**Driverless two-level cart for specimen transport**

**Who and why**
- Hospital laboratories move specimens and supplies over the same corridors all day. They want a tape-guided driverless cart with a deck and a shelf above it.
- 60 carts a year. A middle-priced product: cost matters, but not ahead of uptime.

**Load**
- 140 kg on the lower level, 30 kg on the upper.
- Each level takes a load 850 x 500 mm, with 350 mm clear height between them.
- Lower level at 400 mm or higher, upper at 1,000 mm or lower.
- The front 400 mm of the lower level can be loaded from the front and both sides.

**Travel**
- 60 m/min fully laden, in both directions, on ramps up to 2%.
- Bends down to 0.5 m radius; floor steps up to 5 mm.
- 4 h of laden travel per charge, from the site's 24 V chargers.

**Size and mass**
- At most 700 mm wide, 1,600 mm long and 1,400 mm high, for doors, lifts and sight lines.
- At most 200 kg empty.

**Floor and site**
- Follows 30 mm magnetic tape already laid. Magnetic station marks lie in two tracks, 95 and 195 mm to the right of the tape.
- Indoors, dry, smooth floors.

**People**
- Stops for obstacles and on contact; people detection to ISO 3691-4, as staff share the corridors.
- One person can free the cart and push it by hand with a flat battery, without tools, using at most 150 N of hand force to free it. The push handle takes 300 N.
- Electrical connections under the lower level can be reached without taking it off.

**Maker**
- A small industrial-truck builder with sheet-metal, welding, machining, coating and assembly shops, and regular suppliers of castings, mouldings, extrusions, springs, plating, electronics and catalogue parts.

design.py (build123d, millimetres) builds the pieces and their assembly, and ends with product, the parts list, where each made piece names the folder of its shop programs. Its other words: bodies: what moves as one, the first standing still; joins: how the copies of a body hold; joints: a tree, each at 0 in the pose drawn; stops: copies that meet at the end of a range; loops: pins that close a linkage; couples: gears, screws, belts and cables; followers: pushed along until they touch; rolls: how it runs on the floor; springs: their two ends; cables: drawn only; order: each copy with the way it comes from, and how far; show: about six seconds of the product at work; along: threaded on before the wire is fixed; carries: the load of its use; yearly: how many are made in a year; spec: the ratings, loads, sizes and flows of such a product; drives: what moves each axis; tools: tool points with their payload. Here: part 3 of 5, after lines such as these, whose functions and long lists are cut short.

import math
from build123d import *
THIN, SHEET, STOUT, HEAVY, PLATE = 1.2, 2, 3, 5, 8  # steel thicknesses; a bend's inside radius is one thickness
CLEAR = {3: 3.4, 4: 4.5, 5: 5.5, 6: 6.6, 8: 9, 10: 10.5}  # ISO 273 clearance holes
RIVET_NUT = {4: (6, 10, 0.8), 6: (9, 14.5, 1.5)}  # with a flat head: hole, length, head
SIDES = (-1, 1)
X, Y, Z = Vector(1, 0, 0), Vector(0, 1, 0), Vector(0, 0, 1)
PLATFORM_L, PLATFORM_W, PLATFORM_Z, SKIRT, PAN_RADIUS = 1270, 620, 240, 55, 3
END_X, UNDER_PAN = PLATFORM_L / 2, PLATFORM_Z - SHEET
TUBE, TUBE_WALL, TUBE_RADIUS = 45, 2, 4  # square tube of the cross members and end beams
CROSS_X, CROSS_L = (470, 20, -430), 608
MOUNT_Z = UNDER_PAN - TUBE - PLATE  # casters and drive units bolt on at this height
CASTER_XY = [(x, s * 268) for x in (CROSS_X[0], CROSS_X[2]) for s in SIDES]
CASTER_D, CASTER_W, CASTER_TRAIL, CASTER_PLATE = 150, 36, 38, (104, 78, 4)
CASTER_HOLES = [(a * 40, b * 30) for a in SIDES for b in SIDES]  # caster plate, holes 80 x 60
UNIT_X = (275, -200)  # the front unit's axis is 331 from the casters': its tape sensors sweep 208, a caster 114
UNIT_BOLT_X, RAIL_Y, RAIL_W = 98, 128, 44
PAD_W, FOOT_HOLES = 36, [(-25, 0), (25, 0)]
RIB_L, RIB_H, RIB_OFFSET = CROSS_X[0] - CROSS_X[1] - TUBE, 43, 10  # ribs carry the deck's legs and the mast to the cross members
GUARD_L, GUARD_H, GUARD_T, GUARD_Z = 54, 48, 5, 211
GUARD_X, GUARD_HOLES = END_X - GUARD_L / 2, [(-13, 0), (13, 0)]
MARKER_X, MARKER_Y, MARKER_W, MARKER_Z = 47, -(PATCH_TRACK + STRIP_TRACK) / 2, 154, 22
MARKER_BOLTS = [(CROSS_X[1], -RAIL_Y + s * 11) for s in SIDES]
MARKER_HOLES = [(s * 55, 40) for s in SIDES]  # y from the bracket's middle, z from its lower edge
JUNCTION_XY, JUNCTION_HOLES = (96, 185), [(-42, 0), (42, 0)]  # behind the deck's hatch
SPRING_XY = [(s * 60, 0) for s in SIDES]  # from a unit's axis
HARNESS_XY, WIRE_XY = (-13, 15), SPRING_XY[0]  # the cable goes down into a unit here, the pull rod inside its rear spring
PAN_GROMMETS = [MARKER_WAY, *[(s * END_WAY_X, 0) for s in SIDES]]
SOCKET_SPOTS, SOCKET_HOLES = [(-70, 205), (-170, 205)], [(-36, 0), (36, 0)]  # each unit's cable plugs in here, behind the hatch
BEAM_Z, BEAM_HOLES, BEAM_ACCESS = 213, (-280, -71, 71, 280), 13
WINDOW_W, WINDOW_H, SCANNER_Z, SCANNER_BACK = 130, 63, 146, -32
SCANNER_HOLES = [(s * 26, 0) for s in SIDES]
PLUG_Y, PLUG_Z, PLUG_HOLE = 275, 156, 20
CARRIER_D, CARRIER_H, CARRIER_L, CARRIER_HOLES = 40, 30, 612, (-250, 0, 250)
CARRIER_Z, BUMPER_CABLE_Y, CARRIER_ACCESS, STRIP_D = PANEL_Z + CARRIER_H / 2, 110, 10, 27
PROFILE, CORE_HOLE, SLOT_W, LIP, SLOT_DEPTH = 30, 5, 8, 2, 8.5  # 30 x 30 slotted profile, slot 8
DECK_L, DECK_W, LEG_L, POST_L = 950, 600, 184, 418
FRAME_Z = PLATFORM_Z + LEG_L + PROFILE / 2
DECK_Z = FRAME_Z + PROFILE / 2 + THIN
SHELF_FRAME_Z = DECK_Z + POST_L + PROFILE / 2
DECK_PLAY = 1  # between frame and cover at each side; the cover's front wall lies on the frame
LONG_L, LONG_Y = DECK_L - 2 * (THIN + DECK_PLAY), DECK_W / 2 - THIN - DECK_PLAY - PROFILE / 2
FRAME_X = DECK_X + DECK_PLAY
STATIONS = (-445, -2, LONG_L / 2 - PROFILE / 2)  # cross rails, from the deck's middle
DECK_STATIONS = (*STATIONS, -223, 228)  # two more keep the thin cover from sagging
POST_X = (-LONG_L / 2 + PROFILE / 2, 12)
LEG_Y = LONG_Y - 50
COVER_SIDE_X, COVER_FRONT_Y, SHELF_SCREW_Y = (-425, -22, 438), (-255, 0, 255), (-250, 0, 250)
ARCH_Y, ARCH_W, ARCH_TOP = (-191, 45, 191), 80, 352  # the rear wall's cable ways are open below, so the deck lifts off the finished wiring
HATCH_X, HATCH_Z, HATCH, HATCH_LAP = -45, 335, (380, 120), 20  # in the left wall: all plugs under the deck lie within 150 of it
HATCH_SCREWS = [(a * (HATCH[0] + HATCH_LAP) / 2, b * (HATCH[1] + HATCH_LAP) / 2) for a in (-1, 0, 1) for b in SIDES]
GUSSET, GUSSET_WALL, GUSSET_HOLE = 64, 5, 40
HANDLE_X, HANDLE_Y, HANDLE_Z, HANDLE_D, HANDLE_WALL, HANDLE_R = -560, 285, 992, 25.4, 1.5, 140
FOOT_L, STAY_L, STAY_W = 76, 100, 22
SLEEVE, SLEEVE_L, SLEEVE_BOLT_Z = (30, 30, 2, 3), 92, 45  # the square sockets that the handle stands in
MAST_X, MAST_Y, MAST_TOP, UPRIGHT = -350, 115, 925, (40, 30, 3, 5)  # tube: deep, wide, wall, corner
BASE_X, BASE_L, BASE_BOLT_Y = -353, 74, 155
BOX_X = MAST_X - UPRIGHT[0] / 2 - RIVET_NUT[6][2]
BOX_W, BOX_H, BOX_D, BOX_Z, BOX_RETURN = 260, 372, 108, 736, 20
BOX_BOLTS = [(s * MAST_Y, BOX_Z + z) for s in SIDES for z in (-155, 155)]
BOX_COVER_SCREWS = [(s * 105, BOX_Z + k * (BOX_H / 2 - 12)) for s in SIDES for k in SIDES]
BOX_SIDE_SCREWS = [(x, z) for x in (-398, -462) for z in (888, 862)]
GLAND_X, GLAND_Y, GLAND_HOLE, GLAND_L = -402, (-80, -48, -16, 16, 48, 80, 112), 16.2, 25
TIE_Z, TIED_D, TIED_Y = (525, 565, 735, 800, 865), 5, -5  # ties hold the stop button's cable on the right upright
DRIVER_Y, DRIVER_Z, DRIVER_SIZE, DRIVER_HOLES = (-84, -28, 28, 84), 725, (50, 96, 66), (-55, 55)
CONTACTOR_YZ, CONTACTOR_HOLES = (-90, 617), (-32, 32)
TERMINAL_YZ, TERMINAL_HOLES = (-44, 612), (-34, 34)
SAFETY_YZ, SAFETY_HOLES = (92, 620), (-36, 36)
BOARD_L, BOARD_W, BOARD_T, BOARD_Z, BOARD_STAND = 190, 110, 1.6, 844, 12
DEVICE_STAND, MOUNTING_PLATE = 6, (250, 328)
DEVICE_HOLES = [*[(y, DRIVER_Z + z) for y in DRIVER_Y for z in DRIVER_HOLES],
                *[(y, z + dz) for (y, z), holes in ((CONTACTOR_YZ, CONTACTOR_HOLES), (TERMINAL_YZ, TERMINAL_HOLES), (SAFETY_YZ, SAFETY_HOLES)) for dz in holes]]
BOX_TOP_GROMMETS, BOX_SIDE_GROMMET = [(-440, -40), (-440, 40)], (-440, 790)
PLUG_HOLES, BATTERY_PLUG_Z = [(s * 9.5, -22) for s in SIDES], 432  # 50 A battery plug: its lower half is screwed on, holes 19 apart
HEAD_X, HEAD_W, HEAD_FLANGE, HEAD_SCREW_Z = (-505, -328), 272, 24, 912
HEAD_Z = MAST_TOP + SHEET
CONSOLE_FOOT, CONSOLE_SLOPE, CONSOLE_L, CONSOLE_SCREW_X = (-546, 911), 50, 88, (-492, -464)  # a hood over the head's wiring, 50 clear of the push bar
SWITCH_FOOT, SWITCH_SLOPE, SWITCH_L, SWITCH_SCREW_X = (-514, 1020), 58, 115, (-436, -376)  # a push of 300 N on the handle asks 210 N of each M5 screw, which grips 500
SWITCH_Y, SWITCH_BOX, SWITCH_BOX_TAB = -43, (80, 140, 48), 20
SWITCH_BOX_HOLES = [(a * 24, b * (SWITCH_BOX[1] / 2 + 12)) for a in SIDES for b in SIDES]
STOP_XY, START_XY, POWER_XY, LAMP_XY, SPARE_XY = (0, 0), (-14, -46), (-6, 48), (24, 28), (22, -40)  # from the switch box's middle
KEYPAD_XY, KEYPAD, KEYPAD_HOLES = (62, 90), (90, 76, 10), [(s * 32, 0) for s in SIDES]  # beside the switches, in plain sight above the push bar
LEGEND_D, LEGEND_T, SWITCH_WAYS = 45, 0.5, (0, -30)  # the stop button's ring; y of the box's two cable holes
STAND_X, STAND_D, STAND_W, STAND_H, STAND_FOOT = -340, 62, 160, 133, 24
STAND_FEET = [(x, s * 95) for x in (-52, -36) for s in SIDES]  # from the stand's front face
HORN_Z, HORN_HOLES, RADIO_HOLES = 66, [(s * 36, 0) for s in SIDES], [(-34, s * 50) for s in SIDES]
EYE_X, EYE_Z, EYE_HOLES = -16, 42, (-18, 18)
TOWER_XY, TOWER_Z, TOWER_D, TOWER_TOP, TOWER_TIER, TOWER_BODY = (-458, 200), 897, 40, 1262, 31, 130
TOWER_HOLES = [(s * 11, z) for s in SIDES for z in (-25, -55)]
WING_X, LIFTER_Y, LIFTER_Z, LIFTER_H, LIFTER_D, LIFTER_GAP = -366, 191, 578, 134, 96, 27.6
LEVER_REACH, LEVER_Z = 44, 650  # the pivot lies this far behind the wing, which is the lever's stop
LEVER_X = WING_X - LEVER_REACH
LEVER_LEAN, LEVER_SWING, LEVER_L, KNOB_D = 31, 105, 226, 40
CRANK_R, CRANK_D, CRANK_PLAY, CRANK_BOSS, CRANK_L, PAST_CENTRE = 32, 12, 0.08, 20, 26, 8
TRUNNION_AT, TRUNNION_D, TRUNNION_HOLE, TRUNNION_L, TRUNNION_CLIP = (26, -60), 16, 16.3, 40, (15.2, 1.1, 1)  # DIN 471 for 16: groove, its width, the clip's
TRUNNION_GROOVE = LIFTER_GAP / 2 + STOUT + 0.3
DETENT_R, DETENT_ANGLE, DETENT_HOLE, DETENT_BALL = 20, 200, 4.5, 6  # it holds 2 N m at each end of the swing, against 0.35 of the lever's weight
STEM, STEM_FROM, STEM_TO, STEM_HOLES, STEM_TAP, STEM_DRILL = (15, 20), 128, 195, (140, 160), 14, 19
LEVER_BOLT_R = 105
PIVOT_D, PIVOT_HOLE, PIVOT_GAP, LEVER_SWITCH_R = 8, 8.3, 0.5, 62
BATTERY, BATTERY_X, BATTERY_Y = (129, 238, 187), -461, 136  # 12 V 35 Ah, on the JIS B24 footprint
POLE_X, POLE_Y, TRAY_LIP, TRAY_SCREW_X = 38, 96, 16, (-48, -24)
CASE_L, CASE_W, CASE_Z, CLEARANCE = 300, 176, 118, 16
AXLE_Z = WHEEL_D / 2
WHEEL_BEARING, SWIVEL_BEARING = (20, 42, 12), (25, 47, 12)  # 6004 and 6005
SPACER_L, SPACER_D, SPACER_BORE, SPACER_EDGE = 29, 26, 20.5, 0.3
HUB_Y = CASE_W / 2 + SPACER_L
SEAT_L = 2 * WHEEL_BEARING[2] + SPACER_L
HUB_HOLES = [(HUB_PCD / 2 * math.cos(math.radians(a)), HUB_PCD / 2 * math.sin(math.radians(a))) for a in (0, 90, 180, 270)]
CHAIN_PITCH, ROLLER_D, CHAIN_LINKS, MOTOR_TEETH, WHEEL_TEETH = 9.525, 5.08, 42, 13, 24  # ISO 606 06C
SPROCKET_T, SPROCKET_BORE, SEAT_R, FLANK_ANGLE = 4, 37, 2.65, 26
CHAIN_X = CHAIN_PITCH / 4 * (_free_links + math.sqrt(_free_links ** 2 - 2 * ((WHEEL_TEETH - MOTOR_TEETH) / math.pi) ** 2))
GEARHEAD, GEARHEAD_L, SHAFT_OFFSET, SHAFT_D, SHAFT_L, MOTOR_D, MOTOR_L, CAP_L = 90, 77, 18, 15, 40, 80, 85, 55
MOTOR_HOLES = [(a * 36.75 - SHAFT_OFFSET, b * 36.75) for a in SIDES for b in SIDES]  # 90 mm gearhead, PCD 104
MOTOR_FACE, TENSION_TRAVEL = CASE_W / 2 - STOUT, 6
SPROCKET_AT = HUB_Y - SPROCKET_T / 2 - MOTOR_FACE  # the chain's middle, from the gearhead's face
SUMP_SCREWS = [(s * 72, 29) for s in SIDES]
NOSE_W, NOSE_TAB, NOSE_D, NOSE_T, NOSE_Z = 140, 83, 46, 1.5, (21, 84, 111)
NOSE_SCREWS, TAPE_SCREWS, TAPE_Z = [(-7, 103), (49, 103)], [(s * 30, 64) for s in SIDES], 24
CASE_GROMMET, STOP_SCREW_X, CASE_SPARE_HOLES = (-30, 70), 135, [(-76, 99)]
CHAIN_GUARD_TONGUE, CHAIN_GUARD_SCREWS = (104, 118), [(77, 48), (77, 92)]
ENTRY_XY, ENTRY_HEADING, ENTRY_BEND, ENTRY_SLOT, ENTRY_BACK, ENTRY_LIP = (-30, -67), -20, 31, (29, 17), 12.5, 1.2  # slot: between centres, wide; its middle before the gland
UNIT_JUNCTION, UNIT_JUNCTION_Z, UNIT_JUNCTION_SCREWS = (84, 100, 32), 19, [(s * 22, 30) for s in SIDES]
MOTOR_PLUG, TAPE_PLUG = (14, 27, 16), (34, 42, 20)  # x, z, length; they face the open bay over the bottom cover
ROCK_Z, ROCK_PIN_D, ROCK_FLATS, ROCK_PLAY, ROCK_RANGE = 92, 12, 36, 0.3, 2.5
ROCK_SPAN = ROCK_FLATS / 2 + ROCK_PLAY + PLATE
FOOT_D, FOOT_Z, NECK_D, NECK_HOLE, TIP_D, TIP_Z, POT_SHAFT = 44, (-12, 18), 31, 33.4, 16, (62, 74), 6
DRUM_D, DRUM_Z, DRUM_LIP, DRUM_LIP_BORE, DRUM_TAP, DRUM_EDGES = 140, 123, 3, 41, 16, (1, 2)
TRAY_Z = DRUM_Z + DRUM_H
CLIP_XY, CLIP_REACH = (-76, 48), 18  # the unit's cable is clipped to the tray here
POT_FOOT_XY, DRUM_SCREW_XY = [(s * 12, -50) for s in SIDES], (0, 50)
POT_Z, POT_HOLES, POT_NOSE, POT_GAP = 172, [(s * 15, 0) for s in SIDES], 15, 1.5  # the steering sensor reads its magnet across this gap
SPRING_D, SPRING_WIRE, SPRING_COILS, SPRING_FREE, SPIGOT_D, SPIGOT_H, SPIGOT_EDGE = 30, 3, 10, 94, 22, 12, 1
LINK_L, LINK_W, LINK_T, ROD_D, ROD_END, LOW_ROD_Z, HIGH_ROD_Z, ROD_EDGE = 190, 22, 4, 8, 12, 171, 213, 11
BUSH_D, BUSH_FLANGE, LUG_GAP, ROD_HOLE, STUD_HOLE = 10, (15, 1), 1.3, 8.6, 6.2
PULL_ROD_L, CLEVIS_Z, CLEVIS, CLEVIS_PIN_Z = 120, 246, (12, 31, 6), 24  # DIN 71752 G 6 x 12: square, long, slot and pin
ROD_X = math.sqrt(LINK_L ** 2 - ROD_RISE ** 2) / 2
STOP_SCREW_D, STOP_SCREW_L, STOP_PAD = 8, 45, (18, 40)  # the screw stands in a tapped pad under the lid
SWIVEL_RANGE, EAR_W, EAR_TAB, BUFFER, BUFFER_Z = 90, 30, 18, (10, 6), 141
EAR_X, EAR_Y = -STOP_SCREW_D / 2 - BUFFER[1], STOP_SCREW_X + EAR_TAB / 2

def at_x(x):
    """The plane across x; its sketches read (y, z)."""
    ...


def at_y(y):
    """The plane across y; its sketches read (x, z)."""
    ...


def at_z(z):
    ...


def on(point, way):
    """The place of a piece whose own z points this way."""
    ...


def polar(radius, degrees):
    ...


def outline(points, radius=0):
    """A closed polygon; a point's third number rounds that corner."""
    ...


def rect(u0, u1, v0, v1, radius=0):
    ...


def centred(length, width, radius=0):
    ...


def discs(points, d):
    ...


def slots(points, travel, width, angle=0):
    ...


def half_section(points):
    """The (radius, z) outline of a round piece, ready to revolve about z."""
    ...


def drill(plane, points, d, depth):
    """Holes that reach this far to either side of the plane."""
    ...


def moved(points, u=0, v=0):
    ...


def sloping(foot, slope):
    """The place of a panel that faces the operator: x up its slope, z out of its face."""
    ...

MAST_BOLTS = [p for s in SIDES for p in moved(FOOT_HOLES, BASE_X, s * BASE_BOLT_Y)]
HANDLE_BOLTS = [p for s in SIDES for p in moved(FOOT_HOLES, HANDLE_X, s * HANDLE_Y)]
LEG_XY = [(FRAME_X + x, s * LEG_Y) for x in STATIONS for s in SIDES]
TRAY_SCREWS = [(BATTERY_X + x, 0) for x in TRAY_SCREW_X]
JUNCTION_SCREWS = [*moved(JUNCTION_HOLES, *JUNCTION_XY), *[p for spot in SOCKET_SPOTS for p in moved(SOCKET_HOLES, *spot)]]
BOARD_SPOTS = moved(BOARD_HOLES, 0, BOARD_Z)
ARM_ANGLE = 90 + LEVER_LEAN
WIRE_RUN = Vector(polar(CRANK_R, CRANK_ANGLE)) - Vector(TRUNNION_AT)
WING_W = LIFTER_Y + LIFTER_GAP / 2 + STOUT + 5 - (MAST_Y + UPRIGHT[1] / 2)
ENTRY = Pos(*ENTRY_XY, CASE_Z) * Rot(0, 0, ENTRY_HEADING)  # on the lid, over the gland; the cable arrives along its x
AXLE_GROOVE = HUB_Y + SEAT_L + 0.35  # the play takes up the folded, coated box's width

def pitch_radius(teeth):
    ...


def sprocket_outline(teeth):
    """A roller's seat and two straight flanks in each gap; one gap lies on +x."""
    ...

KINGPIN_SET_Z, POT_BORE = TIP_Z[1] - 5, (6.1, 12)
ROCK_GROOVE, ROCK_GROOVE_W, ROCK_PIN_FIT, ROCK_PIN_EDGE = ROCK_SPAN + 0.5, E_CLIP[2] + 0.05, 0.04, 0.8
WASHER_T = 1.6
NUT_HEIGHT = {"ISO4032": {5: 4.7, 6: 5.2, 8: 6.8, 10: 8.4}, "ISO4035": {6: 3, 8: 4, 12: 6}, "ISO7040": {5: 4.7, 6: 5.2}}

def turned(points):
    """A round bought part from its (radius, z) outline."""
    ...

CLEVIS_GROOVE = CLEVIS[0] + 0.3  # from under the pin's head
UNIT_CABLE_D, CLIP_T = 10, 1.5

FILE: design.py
def make_motor_cap():
    """The cover of brake and encoder."""
    with BuildPart() as cap:
        extrude(at_z(-GEARHEAD_L - MOTOR_L) * discs([(-SHAFT_OFFSET, 0)], MOTOR_D - 4), -CAP_L)
        fillet(cap.edges().sort_by(Axis.Z)[0], 4)
    return cap.part


KEY_SIZE, KEY_FROM, KEY_L, SET_SCREW_Z = 5, 13, 18, 19  # DIN 6885, 5 x 5
KEY_FLOOR = SHAFT_D / 2 - 3


def make_motor_shaft():
    with BuildPart() as shaft:
        revolve(half_section([(0, -19.9), (SHAFT_D / 2, -19.9), (SHAFT_D / 2, SHAFT_L - 0.8), (SHAFT_D / 2 - 0.8, SHAFT_L), (0, SHAFT_L)]), Axis.Z)
        extrude(at_z(KEY_FROM) * rect(KEY_FLOOR, SHAFT_D, -KEY_SIZE / 2, KEY_SIZE / 2), KEY_L, mode=Mode.SUBTRACT)
    return shaft.part


def make_key():
    with BuildPart() as key:
        extrude(at_z(KEY_FROM) * rect(KEY_FLOOR, KEY_FLOOR + KEY_SIZE, -KEY_SIZE / 2, KEY_SIZE / 2), KEY_L)
    return key.part


def make_motor_sprocket():
    with BuildPart() as sprocket:
        extrude(at_z(SPROCKET_AT) * sprocket_outline(MOTOR_TEETH), SPROCKET_T / 2, both=True)
        extrude(at_z(KEY_FROM - 1) * discs([(0, 0)], 28), SPROCKET_AT - KEY_FROM)
        drill(at_z(0), [(0, 0)], SHAFT_D, SHAFT_L)
        extrude(rect(0, KEY_FLOOR + KEY_SIZE + 0.2, -KEY_SIZE / 2, KEY_SIZE / 2), SHAFT_L, mode=Mode.SUBTRACT)
        drill(at_x(14), [(0, SET_SCREW_Z)], 5, 6)
    return sprocket.part


def chain_rollers():
    """The rollers' centres, with the wheel's axis at the origin and the motor's on +x."""
    small, large = pitch_radius(MOTOR_TEETH), pitch_radius(WHEEL_TEETH)
    leave = 90 - math.degrees(math.asin((large - small) / CHAIN_X))
    on_small, on_large = leave / 360 * MOTOR_TEETH, (180 - leave) / 360 * WHEEL_TEETH
    start, end = Vector(CHAIN_X, 0) + Vector(polar(small, leave)), Vector(polar(large, leave))
    half, upper = CHAIN_LINKS // 2, []
    for k in range(half + 1):
        if k <= on_small:
            upper.append(Vector(CHAIN_X, 0) + Vector(polar(small, 360 * k / MOTOR_TEETH)))
        elif half - k <= on_large:
            upper.append(Vector(polar(large, 180 - 360 * (half - k) / WHEEL_TEETH)))
        else:
            upper.append(start + (end - start) * ((k - on_small) / (half - on_small - on_large)))
    return [(p.X, p.Y) for p in upper] + [(p.X, -p.Y) for p in upper[-2:0:-1]]


def make_chain():
    rollers, inside = chain_rollers(), SPROCKET_T / 2 + 0.4
    with BuildPart() as chain:
        with BuildSketch(at_z(inside), at_z(-inside - 2.6)):
            Polygon(*rollers, align=None)
            offset(amount=2.9, kind=Kind.INTERSECTION)
            add(offset(outline(rollers), -2.9, kind=Kind.INTERSECTION, mode=Mode.PRIVATE), mode=Mode.SUBTRACT)
            with Locations(*rollers):
                Circle(4.2)
        extrude(amount=2.6)
        extrude(discs(rollers, ROLLER_D), inside, both=True)
    return chain.part


TAPE_T = 14


def make_tape_sensor():
    """It hangs behind the bracket's front wall, and shares its origin."""
    with BuildPart() as sensor:
        extrude(at_x(NOSE_D - NOSE_T) * rect(-NOSE_W / 2, NOSE_W / 2, TAPE_Z, TAPE_Z + 52, 2), -TAPE_T)
        drill(at_x(NOSE_D - NOSE_T), TAPE_SCREWS, 3, 9)
    return sensor.part


JUNCTION_FACE, JUNCTION_TOP = UNIT_JUNCTION[1] - MOTOR_FACE, UNIT_JUNCTION_Z + UNIT_JUNCTION[2]


def make_unit_junction():
    """With its four plugs in. Origin: the drive unit's."""
    half = UNIT_JUNCTION[0] / 2
    with BuildPart() as junction:
        extrude(at_z(UNIT_JUNCTION_Z) * rect(-half, half, -MOTOR_FACE, JUNCTION_FACE, 2), UNIT_JUNCTION[2])
        for s in SIDES:
            extrude(at_y(JUNCTION_FACE) * (Pos(s * MOTOR_PLUG[0], MOTOR_PLUG[1]) * centred(22, 11, 1)), MOTOR_PLUG[2], Y)
            extrude(at_y(JUNCTION_FACE) * discs([(s * TAPE_PLUG[0], TAPE_PLUG[1])], 10), TAPE_PLUG[2], Y)
        drill(at_z(JUNCTION_TOP), [ENTRY_XY], 16, 10)
        drill(at_y(-MOTOR_FACE), UNIT_JUNCTION_SCREWS, 4, 10)
    return junction.part


def make_entry_grommet():
    """Origin: its middle, on the lid's top."""
    travel, width = ENTRY_SLOT
    with BuildPart() as ring:
        extrude(at_z(ENTRY_LIP) * slots([(0, 0)], travel, width + 2.4), -STOUT - 2 * ENTRY_LIP)
        extrude(slots([(0, 0)], travel, width + 4), -STOUT, mode=Mode.SUBTRACT)
        extrude(slots([(0, 0)], travel, width), -STOUT)
        extrude(slots([(0, 0)], travel, UNIT_CABLE_D + 1), 2 * STOUT, both=True, mode=Mode.SUBTRACT)
    return ring.part


def make_pot():
    with BuildPart() as pot:
        extrude(slots([(0, 0)], 2 * POT_HOLES[1][0], 10), 2)
        extrude(discs([(0, 0)], 22), 16)
        extrude(discs([(0, 0)], POT_NOSE), -SHEET)
        drill(at_z(0), POT_HOLES, CLEAR[3], 2)
    return pot.part


def make_pot_shaft():
    """It carries the magnet. Origin: on the kingpin's tip."""
    head = POT_Z - SHEET - POT_GAP - ROCK_Z - TIP_Z[1]
    return turned([(0, -10), (POT_SHAFT / 2, -10), (POT_SHAFT / 2, 0), (6, 0), (6, head), (0, head)])


SCANNER_BAND = (22, -12, 15)  # from x, from z, high


def scanner_plan(rear):
    return outline([(rear, -37), (62, -37, 36), (62, 37, 36), (rear, 37)])


def make_scanner():
    """Origin: middle of its back."""
    with BuildPart() as scanner:
        extrude(scanner_plan(0), 29, both=True)
        extrude(at_z(SCANNER_BAND[1]) * rect(SCANNER_BAND[0], 70, -40, 40), SCANNER_BAND[2], mode=Mode.SUBTRACT)
        drill(at_x(0), SCANNER_HOLES, 4, 9)
    return scanner.part


def make_scanner_window():
    with BuildPart() as window:
        extrude(at_z(SCANNER_BAND[1]) * scanner_plan(SCANNER_BAND[0]), SCANNER_BAND[2])
    return window.part


def make_bumper_strip():
    with BuildPart() as strip:
        extrude(at_y(0) * outline([(0, -14), (STRIP_D, -14, 11), (STRIP_D, 14, 11), (0, 14)]), CARRIER_L / 2, both=True)
        drill(at_x(0), [(y, 0) for y in CARRIER_HOLES], 5, 11)
    return strip.part


def make_marker_sensor():
    with BuildPart() as sensor:
        extrude(at_x(-STOUT) * rect(-75, 75, 2, 57, 2), -17)
        extrude(at_x(-STOUT - 9) * rect(-32, 32, 40, 57), -8, mode=Mode.SUBTRACT)
        drill(at_x(-STOUT), MARKER_HOLES, 4, 9)
    return sensor.part


def flanged_case(size, holes, flange):
    """A case on z = 0 with a thin flange, as (length, width), for two screws."""
    with BuildPart() as case:
        extrude(centred(*flange, 2), 2)
        extrude(centred(*size[:2], 2), size[2])
        drill(at_z(0), holes, CLEAR[4], 2)
    return case.part


def make_motor_driver():
    with BuildPart() as driver:
        add(flanged_case(DRIVER_SIZE, [(0, y) for y in DRIVER_HOLES], (DRIVER_SIZE[0], 120)))
        with Locations((0, 0, DRIVER_SIZE[2])):  # heat sink
            with GridLocations(8, 0, 5, 1):
                Box(4, DRIVER_SIZE[1], 24, mode=Mode.SUBTRACT)
    return driver.part


CONTACTOR, TERMINAL, SAFETY, DECK_JUNCTION, HARNESS_SOCKET = (44, 52, 58), (36, 56, 40), (56, 60, 75), (70, 60, 30), (58, 22, 40)


def make_battery():
    with BuildPart() as battery:
        extrude(centred(*BATTERY[:2], 5), BATTERY[2])
        with BuildSketch(at_z(BATTERY[2] - 20)):  # the lid's seam
            Rectangle(*BATTERY[:2])
            RectangleRounded(BATTERY[0] - 3, BATTERY[1] - 3, 3.5, mode=Mode.SUBTRACT)
        extrude(amount=-2, mode=Mode.SUBTRACT)
        with Locations((0, 0, BATTERY[2] / 2 - 6)):  # sunk panels between the ribs of its ends
            with GridLocations(38, BATTERY[1], 3, 2):
                Box(30, 3, BATTERY[2] - 52, mode=Mode.SUBTRACT)
        extrude(at_z(BATTERY[2]) * discs([(POLE_X, s * POLE_Y) for s in SIDES], 20), 4)
        extrude(at_z(BATTERY[2]) * discs([(POLE_X, s * POLE_Y) for s in SIDES], 6), 18)
    return battery.part


def make_fuse_holder():
    """Origin: on the battery's pole."""
    with BuildPart() as holder:
        extrude(rect(-10, 10, -10, 20, 4), 3)
        extrude(rect(-13, 13, 14, 78, 4), 22)
        drill(at_z(0), [(0, 0)], 6.4, 3)
    return holder.part


def make_battery_plug():
    """Both halves, mated. Origin: middle of its back."""
    with BuildPart() as plug:
        extrude(centred(36, 82, 3), 16)
        extrude(at_z(13) * centred(4, 82), 3, mode=Mode.SUBTRACT)
        extrude(centred(8, 26), 16)
        drill(at_z(0), PLUG_HOLES, CLEAR[3], 16)
    return plug.part


def make_keypad():
    """A display over eight station keys and four others."""
    with BuildPart() as keypad:
        extrude(centred(*KEYPAD[:2], 4), KEYPAD[2])
        extrude(at_z(KEYPAD[2]) * rect(17, 39, -31, 31), -1, mode=Mode.SUBTRACT)
        with Locations((-15, 0, KEYPAD[2])):
            with GridLocations(17, 17, 3, 4):
                Box(13, 13, 3)
        drill(at_z(0), KEYPAD_HOLES, 4, 8)
    return keypad.part


def make_stop_button():
    return turned([(0, -42), (11, -42), (11, 0), (15, 0), (15, 14), (18, 14), (18, 27, 5), (0, 27)])


def make_start_button():
    return turned([(0, -36), (11, -36), (11, 0), (14.5, 0), (14.5, 9), (11.5, 9), (11.5, 12, 1), (0, 12)])


def make_power_switch():
    with BuildPart() as switch:
        extrude(centred(19, 12.7), -11)
        extrude(centred(21, 15), 2)
        extrude(at_y(0) * outline([(-8.3, 2), (8.3, 2), (8.3, 5.1), (-8.3, 3.1)]), 5, both=True)
        with Locations((-3.5, 0, -14.1), (3.5, 0, -14.1)):
            Box(0.8, 4.8, 6.2)
    return switch.part


HORN = (100, 112, 22)


def make_horn():
    """Origin: middle of its back."""
    with BuildPart() as horn:
        extrude(at_x(0) * centred(*HORN[:2], 4), HORN[2])
        fillet(horn.faces().sort_by(Axis.X)[-1].edges(), 2)
        for ring in range(1, 5):  # the speaker's grille
            with BuildSketch(at_x(HORN[2])):
                with Locations((0, 14)):
                    Circle(6.5 * ring)
                    Circle(6.5 * ring - 3, mode=Mode.SUBTRACT)
            extrude(amount=-2, mode=Mode.SUBTRACT)
        drill(at_x(0), HORN_HOLES, 4, 9)
    return horn.part


def make_radio():
    """Origin: on the stand's top, at its front edge."""
    with BuildPart() as radio:
        extrude(at_x(-75) * outline([(-68, 0), (68, 0), (90, 12, 4), (90, 20, 3), (62, 31, 20), (-62, 31, 20), (-90, 20, 3), (-90, 12, 4)]), 97)
        extrude(at_y(0) * outline([(-75, 0), (22, 0), (22, 31, 14), (-75, 31, 14)]), 90, both=True, mode=Mode.INTERSECT)
        extrude(at_x(22) * rect(-56, 56, 3, 14, 3), -6, mode=Mode.SUBTRACT)
        drill(at_z(0), RADIO_HOLES, 4, 9)
    return radio.part


EYE_W = 31


def make_photo_sensor():
    """Origin: between its screws."""
    with BuildPart() as sensor:
        extrude(at_y(0) * rect(-7, 34, -31, 31, 4), EYE_W / 2, both=True)
        drill(at_x(34), [(0, s * 13) for s in SIDES], 17, 2)
        drill(at_y(0), [(0, z) for z in EYE_HOLES], CLEAR[3], EYE_W)
    return sensor.part


TIER_Z = TOWER_TOP - 2 * TOWER_TIER - TOWER_Z


def make_tower():
    """Its pole and buzzer; origin: the pole's shoulder."""
    r, body = TOWER_D / 2, TIER_Z - TOWER_BODY
    return turned([(3.5, -14), (6, -14), (6, 0), (9, 0), (9, body - 12), (r, body), (r, TIER_Z), (0, TIER_Z), (0, 0), (3.5, 0)])


def tower_tier(edge):
    return turned([(0, 0), (TOWER_D / 2, 0), (TOWER_D / 2, TOWER_TIER, edge), (0, TOWER_TIER)])


def make_knob():
    """Origin: the shoulder of its stud."""
    with BuildPart() as knob:
        revolve(half_section([(0, -12), (4, -12), (4, 0), (6, 0), (6, LEVER_L - STEM_TO), (0, LEVER_L - STEM_TO)]), Axis.Z)
        with Locations((0, 0, LEVER_L - STEM_TO)):
            Sphere(KNOB_D / 2)
    return knob.part


# ================================================================ where the copies stand
def within(frames, places):
    return [frame * place for frame in frames for place in places]


def spots(plane, points, way):
    """Places at these points of a plane, each with its z pointing this way."""
    return [on(plane.from_local_coords(p), way) for p in points]


def both_sides(place):
    """The place, and its like after half a turn about z."""
    return [place, Rot(0, 0, 180) * place]


def facing_in(x, y, z):
    """Two places at -y and +y, each with its z pointing outward."""
    return [on((x, s * y, z), s * Y) for s in SIDES]


UNITS = [Pos(x, 0, 0) for x in UNIT_X]
HALVES = within(UNITS, both_sides(Location()))  # a unit's left and right drive are alike, turned half round
WHEELS = within(HALVES, [on((0, HUB_Y, AXLE_Z), Y)])
MOTORS = within(HALVES, [on((CHAIN_X, MOTOR_FACE, AXLE_Z), Y)])
NOSES = within(HALVES, [Pos(CASE_L / 2, 0, 0)])
CASTERS = [Pos(x, y, 0) for x, y in CASTER_XY]
ENDS = both_sides(Pos(END_X, 0, 0))
DECK, SHELF = Pos(FRAME_X, 0, FRAME_Z), Pos(FRAME_X, 0, SHELF_FRAME_Z)
HATCH_SEAT = on((HATCH_X, DECK_W / 2, HATCH_Z), Y)
LEVERS = [Pos(LEVER_X, s * LIFTER_Y, LEVER_Z) * Rot(90, 0, 0) for s in SIDES]
ARMS = within(LEVERS, [Rot(0, 0, ARM_ANGLE)])
ANCHORS = within(LEVERS, [Pos(*TRUNNION_AT) * Rot(0, 0, math.degrees(math.atan2(WIRE_RUN.Y, WIRE_RUN.X)))])  # x runs along the rod end
CRANKS = within(ANCHORS, [Pos(WIRE_RUN.length, 0, 0)])
CLEVISES = within(UNITS, [Pos(*WIRE_XY, CLEVIS_Z)])

BAYS = [x - TUBE / 2 - RIB_L / 2 for x in CROSS_X[:2]]
GUARDS = [on((e * GUARD_X, s * PLATFORM_W / 2, GUARD_Z), s * Y) for e in SIDES for s in SIDES]
BATTERIES = [Pos(BATTERY_X, s * BATTERY_Y, PLATFORM_Z + SHEET) for s in SIDES]
POLES = within(BATTERIES, [Pos(POLE_X, s * POLE_Y, BATTERY[2] + 4) for s in SIDES])
POLE_SEATS = [pole * Pos(0, 0, 3 * (k == 2)) for k, pole in enumerate(POLES)]  # the fuse holder lies under the third
CONSOLE, SWITCH_PANEL = sloping(CONSOLE_FOOT, CONSOLE_SLOPE), sloping(SWITCH_FOOT, SWITCH_SLOPE)
SWITCHES, KEYS = SWITCH_PANEL * Pos(SWITCH_L / 2, SWITCH_Y, 0), SWITCH_PANEL * Pos(*KEYPAD_XY)
STAND = Pos(STAND_X, 0, HEAD_Z)
MARKER = Pos(MARKER_X, MARKER_Y, MARKER_Z)
BATTERY_PLUG = on((MAST_X, -MAST_Y - UPRIGHT[1] / 2, BATTERY_PLUG_Z), -Y)
PLATE_X = BOX_X - SHEET
DEVICE_X, BOARD_X = PLATE_X - SHEET - DEVICE_STAND, PLATE_X - BOARD_STAND
HALF, FLOOR_OF_SLOT, TRAY_TOP = PROFILE / 2, PROFILE / 2 - SLOT_DEPTH, TRAY_Z + STOUT
ROD_MIDDLE, STRAP_Z, CHEEK_Z = (LOW_ROD_Z + HIGH_ROD_Z) / 2, PLATFORM_Z + SHEET + BATTERY[2], STEM[1] / 2

LONG_RAILS = [Pos(0, -LONG_Y, 0) * Rot(180, 0, 0), Pos(0, LONG_Y, 0)]
CROSS_RAILS = [Pos(x, 0, 0) * Rot(0, 0, angle) for x, angle in zip(DECK_STATIONS, (90, -90, -90, 90, 90))]
RAIL_SCREWS = [p for x in DECK_STATIONS for p in facing_in(x, LONG_Y + FLOOR_OF_SLOT, 0)]
POSTS = [(x, s * LONG_Y) for x in POST_X for s in SIDES]
COVER_SPOTS = [on((STATIONS[1], 0, HALF), Z) * Rot(0, 0, 90), *spots(at_x(LONG_L / 2), [(y, 0) for y in COVER_FRONT_Y], X),
               *[p for x in COVER_SIDE_X for p in facing_in(x, LONG_Y + HALF, 0)]]
SHELF_SPOTS = [Pos(x, y, HALF) * Rot(0, 0, 90) for x in STATIONS for y in SHELF_SCREW_Y]
SIDE_SPOTS = COVER_SPOTS[1 + len(COVER_FRONT_Y):]
GUSSETS = within([SHELF], [Pos(POST_X[1] + HALF, s * LONG_Y, -HALF) for s in SIDES])
GUSSET_SPOTS = [on((GUSSET_HOLE, 0, 0), -Z), on((0, 0, -GUSSET_HOLE), X) * Rot(0, 0, 90)]
SLEEVE_BOLTS = [(s * HANDLE_Y, PLATFORM_Z + HEAVY + SLEEVE_BOLT_Z) for s in SIDES]
INNER_RODS, OUTER_RODS = [(ROD_X, LOW_ROD_Z), (-ROD_X, HIGH_ROD_Z)], [(-ROD_X, LOW_ROD_Z), (ROD_X, HIGH_ROD_Z)]


def inboard(point, distance):
    """A place on each lifter's side that faces the mast, this far from the lever's middle."""
    return [lever * on((*point, s * distance), s * Z) for lever, s in zip(LEVERS, SIDES)]


def outboard(distance):
    """The like on each lifter's other side, on the pivot's axis."""
    return [lever * on((0, 0, -s * distance), -s * Z) for lever, s in zip(LEVERS, SIDES)]


def link_places(lug_y, angle):
    return within(UNITS, [Pos(0, s * (lug_y + LUG_GAP), ROD_MIDDLE) * Rot(0, angle, 0) * Rot(-s * 90, 0, 0) for s in SIDES])


PLACES = {
    # chassis
    "Platform pan": [Pos(0, 0, PLATFORM_Z)],
    "Cross member": [Pos(x, 0, UNDER_PAN - TUBE / 2) for x in CROSS_X],
    "Rib": [*[Pos(x, s * (LEG_Y + RIB_OFFSET), UNDER_PAN) for x in BAYS for s in SIDES], *[Pos(BAYS[1], s * (BASE_BOLT_Y + (PAD_W + STOUT) / 2), UNDER_PAN) for s in SIDES]],
    "Caster pad": within(CASTERS, [Pos(0, 0, MOUNT_Z)]),
    "Unit rail": [Pos(CROSS_X[1], s * RAIL_Y, MOUNT_Z) for s in SIDES],
    "Mast pad": [Pos(BASE_X, s * BASE_BOLT_Y, UNDER_PAN - PLATE) for s in SIDES],
    "Handle pad": [Pos(HANDLE_X, s * HANDLE_Y, UNDER_PAN - PLATE) for s in SIDES],
    "Pan nut": [*within(ENDS, spots(at_x(-SHEET), [(y, BEAM_Z) for y in BEAM_HOLES], -X)), on((BATTERY_X, 0, UNDER_PAN), -Z)],
    "Small pan nut": [*spots(at_z(UNDER_PAN), TRAY_SCREWS + JUNCTION_SCREWS, -Z), *within(GUARDS, spots(at_z(-SHEET), GUARD_HOLES, -Z))],
    "Grommet": [*spots(at_z(UNDER_PAN), PAN_GROMMETS, Z), *spots(at_z(BOX_Z + BOX_H / 2 - SHEET), BOX_TOP_GROMMETS, Z)],
    "Harness grommet": within(UNITS, [Pos(0, 0, UNDER_PAN)]),
    "Corner guard": GUARDS,
    "Guard screw": within(GUARDS, spots(at_z(GUARD_T), GUARD_HOLES, Z)),
    "Caster plate": CASTERS,
    "Caster fork": CASTERS,
    "Caster wheel": within(CASTERS, [on((-CASTER_TRAIL, 0, CASTER_D / 2), Y)]),
    "Caster tyre": within(CASTERS, [on((-CASTER_TRAIL, 0, CASTER_D / 2), Y)]),
    "Caster bolt": within(CASTERS, spots(at_z(MOUNT_Z - CASTER_PLATE[2]), CASTER_HOLES, -Z)),
    "Marker bracket": [MARKER],
    "Marker sensor": [MARKER],
    "Marker screw": within([MARKER], spots(at_x(0), MARKER_HOLES, X)),
    "Marker bolt": spots(at_z(MOUNT_Z - STOUT), MARKER_BOLTS, -Z),
    "Deck junction": [Pos(*JUNCTION_XY, PLATFORM_Z)],
    "Harness socket": spots(at_z(PLATFORM_Z), SOCKET_SPOTS, Z),
    "Junction screw": spots(at_z(PLATFORM_Z + 2), JUNCTION_SCREWS, Z),
    # end housings
    "End panel": ENDS,
    "Scanner bracket": within(ENDS, [Pos(0, 0, SCANNER_Z)]),
    "Scanner": within(ENDS, [Pos(SCANNER_BACK, 0, SCANNER_Z)]),
    "Scanner window": within(ENDS, [Pos(SCANNER_BACK, 0, SCANNER_Z)]),
    "Scanner screw": within(ENDS, spots(at_x(SCANNER_BACK - SHEET), moved(SCANNER_HOLES, 0, SCANNER_Z), -X)),
    "Blind plug": within(ENDS, spots(at_x(SHEET), [(s * PLUG_Y, PLUG_Z) for s in SIDES], X)),
    "End beam": within(ENDS, [Pos(SHEET + TUBE / 2, 0, BEAM_Z)]),
    "Beam screw": within(ENDS, spots(at_x(SHEET + TUBE_WALL), [(y, BEAM_Z) for y in BEAM_HOLES], X)),
    "Beam plug": within(ENDS, facing_in(SHEET + TUBE / 2, PLATFORM_W / 2, BEAM_Z)),
    "Bumper carrier": within(ENDS, [Pos(SHEET + CARRIER_D / 2, 0, CARRIER_Z)]),
    "Carrier plug": within(ENDS, facing_in(SHEET + CARRIER_D / 2, CARRIER_L / 2, CARRIER_Z)),
    "Bumper strip": within(ENDS, [Pos(SHEET + CARRIER_D, 0, CARRIER_Z)]),
    "Bumper screw": within(ENDS, spots(at_x(SHEET + CARRIER_D - TUBE_WALL), [(y, CARRIER_Z) for y in CARRIER_HOLES], -X)),
    "Bumper grommet": within(ENDS, spots(at_x(0), [(BUMPER_CABLE_Y, CARRIER_Z)], X)),
    # deck and shelf
    "Deck long rail": within([DECK], LONG_RAILS),
    "Deck cross rail": within([DECK], CROSS_RAILS),
    "Deck leg": [on((x, y, PLATFORM_Z + LEG_L / 2), X) * Rot(0, 0, 90) for x, y in LEG_XY],
    "Frame screw": within([DECK], RAIL_SCREWS),
    "Leg screw": spots(at_z(FRAME_Z + FLOOR_OF_SLOT), LEG_XY, Z),
    "Foot screw": spots(at_z(UNDER_PAN), LEG_XY, -Z),
    "Deck cover": [Pos(FRAME_X, 0, DECK_Z)],
    "Deck front": [Pos(END_X - THIN, 0, DECK_Z)],
    "Deck back": [Pos(END_X - DECK_L, 0, DECK_Z)],
    "Deck grommet": spots(at_x(END_X - DECK_L), [(y, ARCH_TOP) for y in ARCH_Y], X),
    "Hatch nut": within([HATCH_SEAT], spots(at_z(0), HATCH_SCREWS, Z)),
    "Deck hatch": [HATCH_SEAT * Pos(0, 0, RIVET_NUT[4][2])],
    "Hatch screw": within([HATCH_SEAT], spots(at_z(RIVET_NUT[4][2] + THIN), HATCH_SCREWS, Z)),
    "Cover nut": within([DECK], COVER_SPOTS),
    "Cover washer": within([DECK], SIDE_SPOTS),
    "Cover screw": within([DECK], [spot * Pos(0, 0, THIN + DECK_PLAY * (spot in SIDE_SPOTS)) for spot in COVER_SPOTS]),
    "Shelf post": [on((FRAME_X + x, y, DECK_Z + POST_L / 2), X) * Rot(0, 0, 90) * Rot(180 * (y > 0), 0, 0) for x, y in POSTS],
    "Post screw": within([DECK], spots(at_z(-FLOOR_OF_SLOT), POSTS, -Z)),
    "Shelf long rail": within([SHELF], LONG_RAILS),
    "Shelf cross rail": within([SHELF], CROSS_RAILS[:len(STATIONS)]),
    "Shelf frame screw": within([SHELF], RAIL_SCREWS[:2 * len(STATIONS)]),
    "Post top screw": within([SHELF], spots(at_z(FLOOR_OF_SLOT), POSTS, Z)),
    "Rail cap": within([SHELF], [on((e * LONG_L / 2, s * LONG_Y, 0), e * X) for e in SIDES for s in SIDES]),
    "Gusset": GUSSETS,
    "Gusset nut": [gusset * spot for spot in GUSSET_SPOTS for gusset in GUSSETS],
    "Gusset screw": [gusset * spot * Pos(0, 0, GUSSET_WALL) for spot in GUSSET_SPOTS for gusset in GUSSETS],
    "Shelf panel": [SHELF * Pos(0, 0, HALF)],
    "Shelf nut": within([SHELF], SHELF_SPOTS),
    "Shelf screw": within(within([SHELF], SHELF_SPOTS), [Pos(0, 0, SHEET)]),
    # handle and mast
    "Handle": [Pos(HANDLE_X, 0, PLATFORM_Z + HEAVY)],
    "Handle foot": [Pos(HANDLE_X, s * HANDLE_Y, PLATFORM_Z) for s in SIDES],
    "Handle socket": [Pos(HANDLE_X, s * HANDLE_Y, PLATFORM_Z + HEAVY) for s in SIDES],
    "Socket bolt": spots(at_x(HANDLE_X - SLEEVE[0] / 2), SLEEVE_BOLTS, -X),
    "Socket nut": spots(at_x(HANDLE_X + SLEEVE[0] / 2), SLEEVE_BOLTS, X),
    "Handle stay": facing_in(HANDLE_X, HEAD_W / 2 + SHEET, HANDLE_Z),
    "Handle bolt": spots(at_z(PLATFORM_Z + HEAVY), HANDLE_BOLTS, Z),
    "Stay screw": facing_in(HANDLE_X + STAY_L, HEAD_W / 2 + SHEET + STOUT, HANDLE_Z),
    "Stay nut": [on((HANDLE_X + STAY_L, s * HEAD_W / 2, HANDLE_Z), -s * Y) for s in SIDES],
    "Mast base": [Pos(BASE_X, 0, PLATFORM_Z)],
    "Mast upright": [Pos(MAST_X, s * MAST_Y, PLATFORM_Z + PLATE) for s in SIDES],
    "Head plate": [Pos(0, 0, HEAD_Z)],
    "Head nut": [*[on((x, s * (HEAD_W / 2 - SHEET), HEAD_SCREW_Z), -s * Y) for x in CONSOLE_SCREW_X for s in SIDES], *within([STAND], spots(at_z(-SHEET), STAND_FEET, -Z))],
    "Panel nut": [on((x, s * (HEAD_W / 2 - SHEET), HEAD_SCREW_Z), -s * Y) for x in SWITCH_SCREW_X for s in SIDES],
    "Cable tie": [Pos(MAST_X, -MAST_Y, z) for z in TIE_Z],
    "Upright nut": spots(at_x(MAST_X - UPRIGHT[0] / 2), BOX_BOLTS, -X),
    "Mast bolt": spots(at_z(PLATFORM_Z + PLATE), MAST_BOLTS, Z),
    "Battery plug": [BATTERY_PLUG],
    "Plug screw": within([BATTERY_PLUG], spots(at_z(16), PLUG_HOLES, Z)),
    # control unit
    "Control box": [Pos(BOX_X, 0, BOX_Z)],
    "Mounting plate": [Pos(PLATE_X, 0, BOX_Z)],
    "Box bolt": spots(at_x(PLATE_X - SHEET), BOX_BOLTS, -X),
    "Control cover": [Pos(BOX_X - BOX_D, 0, BOX_Z)],
    "Box cover screw": spots(at_x(BOX_X - BOX_D - SHEET), BOX_COVER_SCREWS, -X),
    "Box nut": [*spots(at_x(BOX_X - BOX_D + SHEET), BOX_COVER_SCREWS, X), *spots(at_y(BOX_W / 2 - SHEET), moved(TOWER_HOLES, TOWER_XY[0], TOWER_Z), -Y),
                *spots(at_y(SHEET - BOX_W / 2), BOX_SIDE_SCREWS, Y)],
    "Box side screw": spots(at_y(-BOX_W / 2), BOX_SIDE_SCREWS, -Y),
    "Gland": spots(at_z(BOX_Z - BOX_H / 2), [(GLAND_X, y) for y in GLAND_Y], -Z),
    "Gland nut": spots(at_z(BOX_Z - BOX_H / 2 + SHEET), [(GLAND_X, y) for y in GLAND_Y], Z),
    "Small grommet": [*facing_in(BOX_SIDE_GROMMET[0], BOX_W / 2 - SHEET, BOX_SIDE_GROMMET[1]), *[SWITCHES * on((-SWITCH_BOX[0] / 2, y, -SHEET - SWITCH_BOX[2] / 2), X) for y in SWITCH_WAYS]],
    "Device standoff": spots(at_x(PLATE_X), DEVICE_HOLES, -X),
    "Device screw": spots(at_x(DEVICE_X - 2), DEVICE_HOLES, -X),
    "Motor driver": spots(at_x(DEVICE_X), [(y, DRIVER_Z) for y in DRIVER_Y], -X),
    "Contactor": spots(at_x(DEVICE_X), [CONTACTOR_YZ], -X),
    "Terminal block": spots(at_x(DEVICE_X), [TERMINAL_YZ], -X),
    "Safety controller": spots(at_x(DEVICE_X), [SAFETY_YZ], -X),
    "Board standoff": spots(at_x(PLATE_X), BOARD_SPOTS, -X),
    "Logic board": [on((BOARD_X, 0, BOARD_Z), -X)],
    "Board screw": spots(at_x(BOARD_X - BOARD_T), BOARD_SPOTS, -X),
    # head
    "Console": [CONSOLE],
    "Keypad": [KEYS],
    "Keypad screw": within([KEYS], spots(at_z(-SHEET), KEYPAD_HOLES, -Z)),
    "Head screw": [p for x in CONSOLE_SCREW_X for p in facing_in(x, HEAD_W / 2 + SHEET, HEAD_SCREW_Z)],
    "Panel screw": [p for x in SWITCH_SCREW_X for p in facing_in(x, HEAD_W / 2 + SHEET, HEAD_SCREW_Z)],
    "Switch panel": [SWITCH_PANEL],
    "Switch box": [SWITCHES * Pos(0, 0, -SHEET)],
    "Switch box screw": within([SWITCHES], spots(at_z(0), SWITCH_BOX_HOLES, Z)),
    "Switch box nut": within([SWITCHES], spots(at_z(-2 * SHEET), SWITCH_BOX_HOLES, -Z)),
    "Stop ring": [SWITCHES * Pos(*STOP_XY)],
    "Stop button": [SWITCHES * Pos(*STOP_XY, LEGEND_T)],
    "Panel plug": [SWITCHES * Pos(*SPARE_XY)],
    "Start button": [SWITCHES * Pos(*START_XY)],
    "Button nut": within([SWITCHES], spots(at_z(-SHEET), [STOP_XY, START_XY], -Z)),
    "Power switch": [SWITCHES * Pos(*POWER_XY)],
    "Power lamp": [SWITCHES * Pos(*LAMP_XY)],
    "Radio stand": [STAND],
    "Stand screw": within([STAND], spots(at_z(SHEET), STAND_FEET, Z)),
    "Horn": [STAND * Pos(0, 0, HORN_Z)],
    "Horn screw": within([STAND], spots(at_x(-SHEET), moved(HORN_HOLES, 0, HORN_Z), -X)),
    "Radio": [STAND * Pos(0, 0, STAND_H)],
    "Radio screw": within([STAND], spots(at_z(STAND_H - SHEET), RADIO_HOLES, -Z)),
    "Photo sensor": [STAND * Pos(EYE_X, s * (STAND_W + EYE_W) / 2, EYE_Z) for s in SIDES],
    "Photo sensor screw": within([STAND], [p for z in EYE_HOLES for p in facing_in(EYE_X, STAND_W / 2 + EYE_W, EYE_Z + z)]),
    "Photo sensor nut": within([STAND], [on((EYE_X, s * (STAND_W / 2 - SHEET), EYE_Z + z), -s * Y) for z in EYE_HOLES for s in SIDES]),
    "Tower bracket": [Pos(TOWER_XY[0], BOX_W / 2, TOWER_Z)],
    "Tower screw": spots(at_y(BOX_W / 2 + HEAVY), moved(TOWER_HOLES, TOWER_XY[0], TOWER_Z), Y),
    "Tower": [Pos(*TOWER_XY, TOWER_Z)],
    "Amber tier": [Pos(*TOWER_XY, TOWER_Z + TIER_Z)],
    "Red tier": [Pos(*TOWER_XY, TOWER_Z + TIER_Z + TOWER_TIER)],
    "Tower nut": [on((*TOWER_XY, TOWER_Z - HEAVY), -Z)],
    # lifters
    "Lifter wing": [Pos(WING_X, s * (MAST_Y + UPRIGHT[1] / 2 + WING_W / 2), LIFTER_Z + LIFTER_H / 2) for s in SIDES],
    "Lifter side": [lever * Pos(0, 0, (-s * (LIFTER_GAP + STOUT) - STOUT) / 2) for lever, s in zip(LEVERS, SIDES)],
    "Lifter inner side": [lever * Pos(0, 0, (s * (LIFTER_GAP + STOUT) - STOUT) / 2) for lever, s in zip(LEVERS, SIDES)],
    "Lever cheek": within(LEVERS, [Pos(0, 0, CHEEK_Z), Pos(0, 0, -CHEEK_Z - STOUT)]),
    "Lever stem": ARMS,
    "Stem screw": within(ARMS, [Pos(r, 0, CHEEK_Z + STOUT) for r in STEM_HOLES]),
    "Stem nut": within(ARMS, [on((r, 0, -CHEEK_Z - STOUT), -Z) for r in STEM_HOLES]),
    "Knob": within(ARMS, [on((STEM_TO, 0, 0), X)]),
    "Lever spacer": within(ARMS, [Pos(LEVER_BOLT_R, 0, -CHEEK_Z)]),
    "Lever bolt": within(ARMS, [Pos(LEVER_BOLT_R, 0, CHEEK_Z + STOUT)]),
    "Lever nut": within(ARMS, [on((LEVER_BOLT_R, 0, -CHEEK_Z - STOUT), -Z)]),
    "Crank pin": CRANKS,
    "Rod end": within(CRANKS, [on((0, 0, 0), X)]),
    "Rod end nut": within(CRANKS, [on(((CRANK_D - CRANK_PLAY) / 2, 0, 0), X)]),
    "Lever pivot": within(LEVERS, [on((0, 0, s * (CHEEK_Z + STOUT)), s * Z) for s in (1, -1)]),
    "Pivot nut": within(LEVERS, [on((0, 0, s * CHEEK_Z), -s * Z) for s in (1, -1)]),
    "Pivot shim": inboard((0, 0), CHEEK_Z + STOUT),
    "Friction ring": outboard(CHEEK_Z + STOUT),
    "Pivot spring": outboard(LIFTER_GAP / 2 + STOUT),
    "Lever switch": inboard(polar(LEVER_SWITCH_R, ARM_ANGLE), LIFTER_GAP / 2 + STOUT),
    "Detent": inboard(polar(DETENT_R, DETENT_ANGLE), CHEEK_Z + STOUT),
    "Detent ball": inboard(polar(DETENT_R, DETENT_ANGLE), CHEEK_Z + STOUT),
    "Detent nut": inboard(polar(DETENT_R, DETENT_ANGLE), LIFTER_GAP / 2 + STOUT),
    "Trunnion": ANCHORS,
    "Trunnion clip": within(ANCHORS, [on((0, 0, s * TRUNNION_GROOVE), s * Z) for s in SIDES]),
    "Lever adjuster": within(ANCHORS, [on((0, 0, 0), X)]),
    "Adjuster nut": within(ANCHORS, [on((-TRUNNION_D / 2, 0, 0), -X)]),
    # batteries
    "Battery tray": [Pos(BATTERY_X, 0, PLATFORM_Z)],
    "Tray screw": spots(at_z(PLATFORM_Z + SHEET), TRAY_SCREWS, Z),
    "Battery": BATTERIES,
    "Battery strap": [Pos(BATTERY_X, 0, STRAP_Z)],
    "Strap rod": [Pos(BATTERY_X, 0, STRAP_Z + 21)],
    "Strap nut": [Pos(BATTERY_X, 0, STRAP_Z + STOUT)],
    "Fuse holder": [POLES[2]],
    "Pole nut": POLE_SEATS,
    "Pole cap": POLE_SEATS,
    # drive units: the box and its two drives
    "Drive box": UNITS,
    "Rocker lug": within(HALVES, [Pos(ROCK_SPAN - PLATE / 2, 0, ROCK_Z)]),
    "Rocker pin": within(UNITS, [on((0, 0, ROCK_Z), X)]),
    "Rocker clip": within(HALVES, [on((ROCK_GROOVE, 0, ROCK_Z), X) * Rot(0, 0, 90)]),
    "Unit junction": UNITS,
    "Unit junction screw": within(UNITS, spots(at_y(-CASE_W / 2), UNIT_JUNCTION_SCREWS, -Y)),
    "Cable entry": within(UNITS, [Pos(*ENTRY_XY, JUNCTION_TOP)]),
    "Entry grommet": within(UNITS, [ENTRY * Pos(-ENTRY_BACK, 0)]),
    "Box grommet": within(NOSES, spots(at_x(-STOUT), [CASE_GROMMET], X)),
    "Axle": within(UNITS, [on((0, 0, AXLE_Z), Y)]),
    "Gearmotor": MOTORS,
    "Motor cap": MOTORS,
    "Motor shaft": MOTORS,
    "Motor washer": within(MOTORS, spots(at_z(STOUT), MOTOR_HOLES, Z)),
    "Motor bolt": within(MOTORS, spots(at_z(STOUT + WASHER_T), MOTOR_HOLES, Z)),
    "Key": MOTORS,
    "Motor sprocket": MOTORS,
    "Sprocket set screw": within(MOTORS, [on((KEY_FLOOR + KEY_SIZE + 5, 0, SET_SCREW_Z), X)]),
    "Chain": within(WHEELS, [Pos(0, 0, -SPROCKET_T / 2)]),
    "Wheel centre": WHEELS,
    "Tyre": WHEELS,
    "Wheel sprocket": within(WHEELS, [Pos(0, 0, -SPROCKET_T)]),
    "Sprocket screw": within(WHEELS, spots(at_z(-SPROCKET_T), HUB_HOLES, -Z)),
    "Wheel bearing inner": within(WHEELS, [Pos(0, 0, SEAT_L - WHEEL_BEARING[2]), Location()]),
    "Wheel bearing outer": within(WHEELS, [Pos(0, 0, SEAT_L - WHEEL_BEARING[2]), Location()]),
    "Wheel spacer": within(WHEELS, [Pos(0, 0, WHEEL_BEARING[2]), Pos(0, 0, -SPACER_L)]),
    "Axle circlip": within(WHEELS, [Pos(0, 0, AXLE_GROOVE - HUB_Y)]),
    "Chain wall": HALVES,
    "Chain guard": HALVES,
    "Chain guard nut": within(NOSES, spots(at_x(-STOUT), CHAIN_GUARD_SCREWS, -X)),
    "Chain guard screw": within(NOSES, spots(at_x(SHEET), CHAIN_GUARD_SCREWS, X)),
    "Bottom cover": UNITS,
    "Bottom cover nut": within(NOSES, spots(at_x(-STOUT - THIN), SUMP_SCREWS, -X)),
    "Bottom cover screw": within(NOSES, spots(at_x(0), SUMP_SCREWS, X)),
    "Sensor bracket": NOSES,
    "Sensor bracket screw": within(NOSES, spots(at_x(NOSE_T), NOSE_SCREWS, X)),
    "Sensor bracket nut": within(NOSES, spots(at_x(-STOUT), NOSE_SCREWS, -X)),
    "Tape sensor": NOSES,
    "Tape sensor screw": within(NOSES, spots(at_x(NOSE_D), TAPE_SCREWS, X)),
    "Stop pad": within(UNITS, [Pos(STOP_SCREW_X, 0, CASE_Z - STOUT - HEAVY)]),
    "Stop screw": within(UNITS, [Pos(STOP_SCREW_X, 0, CASE_Z - STOUT - HEAVY + STOP_SCREW_L)]),
    "Stop screw nut": within(UNITS, [Pos(STOP_SCREW_X, 0, CASE_Z)]),
    # swivel
    "Kingpin": within(UNITS, [Pos(0, 0, ROCK_Z)]),
    "Swivel drum": within(UNITS, [Pos(0, 0, DRUM_Z)]),
    "Swivel bearing inner": within(UNITS, [Pos(0, 0, DRUM_Z + DRUM_LIP + k * SWIVEL_BEARING[2]) for k in (0, 1)]),
    "Swivel bearing outer": within(UNITS, [Pos(0, 0, DRUM_Z + DRUM_LIP + k * SWIVEL_BEARING[2]) for k in (0, 1)]),
    "Kingpin circlip": within(UNITS, [Pos(0, 0, TRAY_Z + 0.05)]),
    "Pot bracket": UNITS,
    "Drum screw": within(UNITS, [*spots(at_z(TRAY_TOP + SHEET), POT_FOOT_XY, Z), Pos(*DRUM_SCREW_XY, TRAY_TOP)]),
    "Pot": within(UNITS, [Pos(0, 0, POT_Z)]),
    "Pot shaft": within(UNITS, [Pos(0, 0, ROCK_Z + TIP_Z[1])]),
    "Pot screw": within(UNITS, spots(at_z(POT_Z + 2), POT_HOLES, Z)),
    "Pot nut": within(UNITS, spots(at_z(POT_Z - SHEET), POT_HOLES, -Z)),
    "Pot set screw": within(UNITS, [on((POT_SHAFT / 2 + 5, 0, ROCK_Z + KINGPIN_SET_Z), X)]),
    # suspension
    "Suspension tray": UNITS,
    "Stop buffer": within(UNITS, spots(at_x(EAR_X), [(s * STOP_SCREW_X, BUFFER_Z) for s in SIDES], X)),
    "Pull rod": within(CLEVISES, [Pos(0, 0, CLEVIS[0] - 2)]),
    "Spigot nut": within(UNITS, [Pos(*WIRE_XY, TRAY_TOP + SPIGOT_H)]),
    "Clevis nut": within(CLEVISES, [Pos(0, 0, -NUT_HEIGHT["ISO4035"][6])]),
    "Clevis": CLEVISES,
    "Wire eye": within(CLEVISES, [Pos(0, 0, CLEVIS_PIN_Z)]),
    "Clevis pin": within(CLEVISES, [on((0, CLEVIS[0] / 2, CLEVIS_PIN_Z), Y)]),
    "Clevis clip": within(CLEVISES, [on((0, CLEVIS[0] / 2 - CLEVIS_GROOVE, CLEVIS_PIN_Z), -Y) * Rot(0, 0, 180)]),
    "Cable clip": within(UNITS, [Pos(*CLIP_XY, TRAY_TOP)]),
    "Cable clip screw": within(UNITS, [Pos(*CLIP_XY, TRAY_TOP + CLIP_T)]),
    "Cable clip nut": within(UNITS, [on((*CLIP_XY, TRAY_Z), -Z)]),
    "Spring spigot": within(UNITS, spots(at_z(TRAY_TOP), SPRING_XY, Z)),
    "Spigot screw": within(UNITS, spots(at_z(TRAY_TOP + SPIGOT_H), SPRING_XY[1:], Z)),
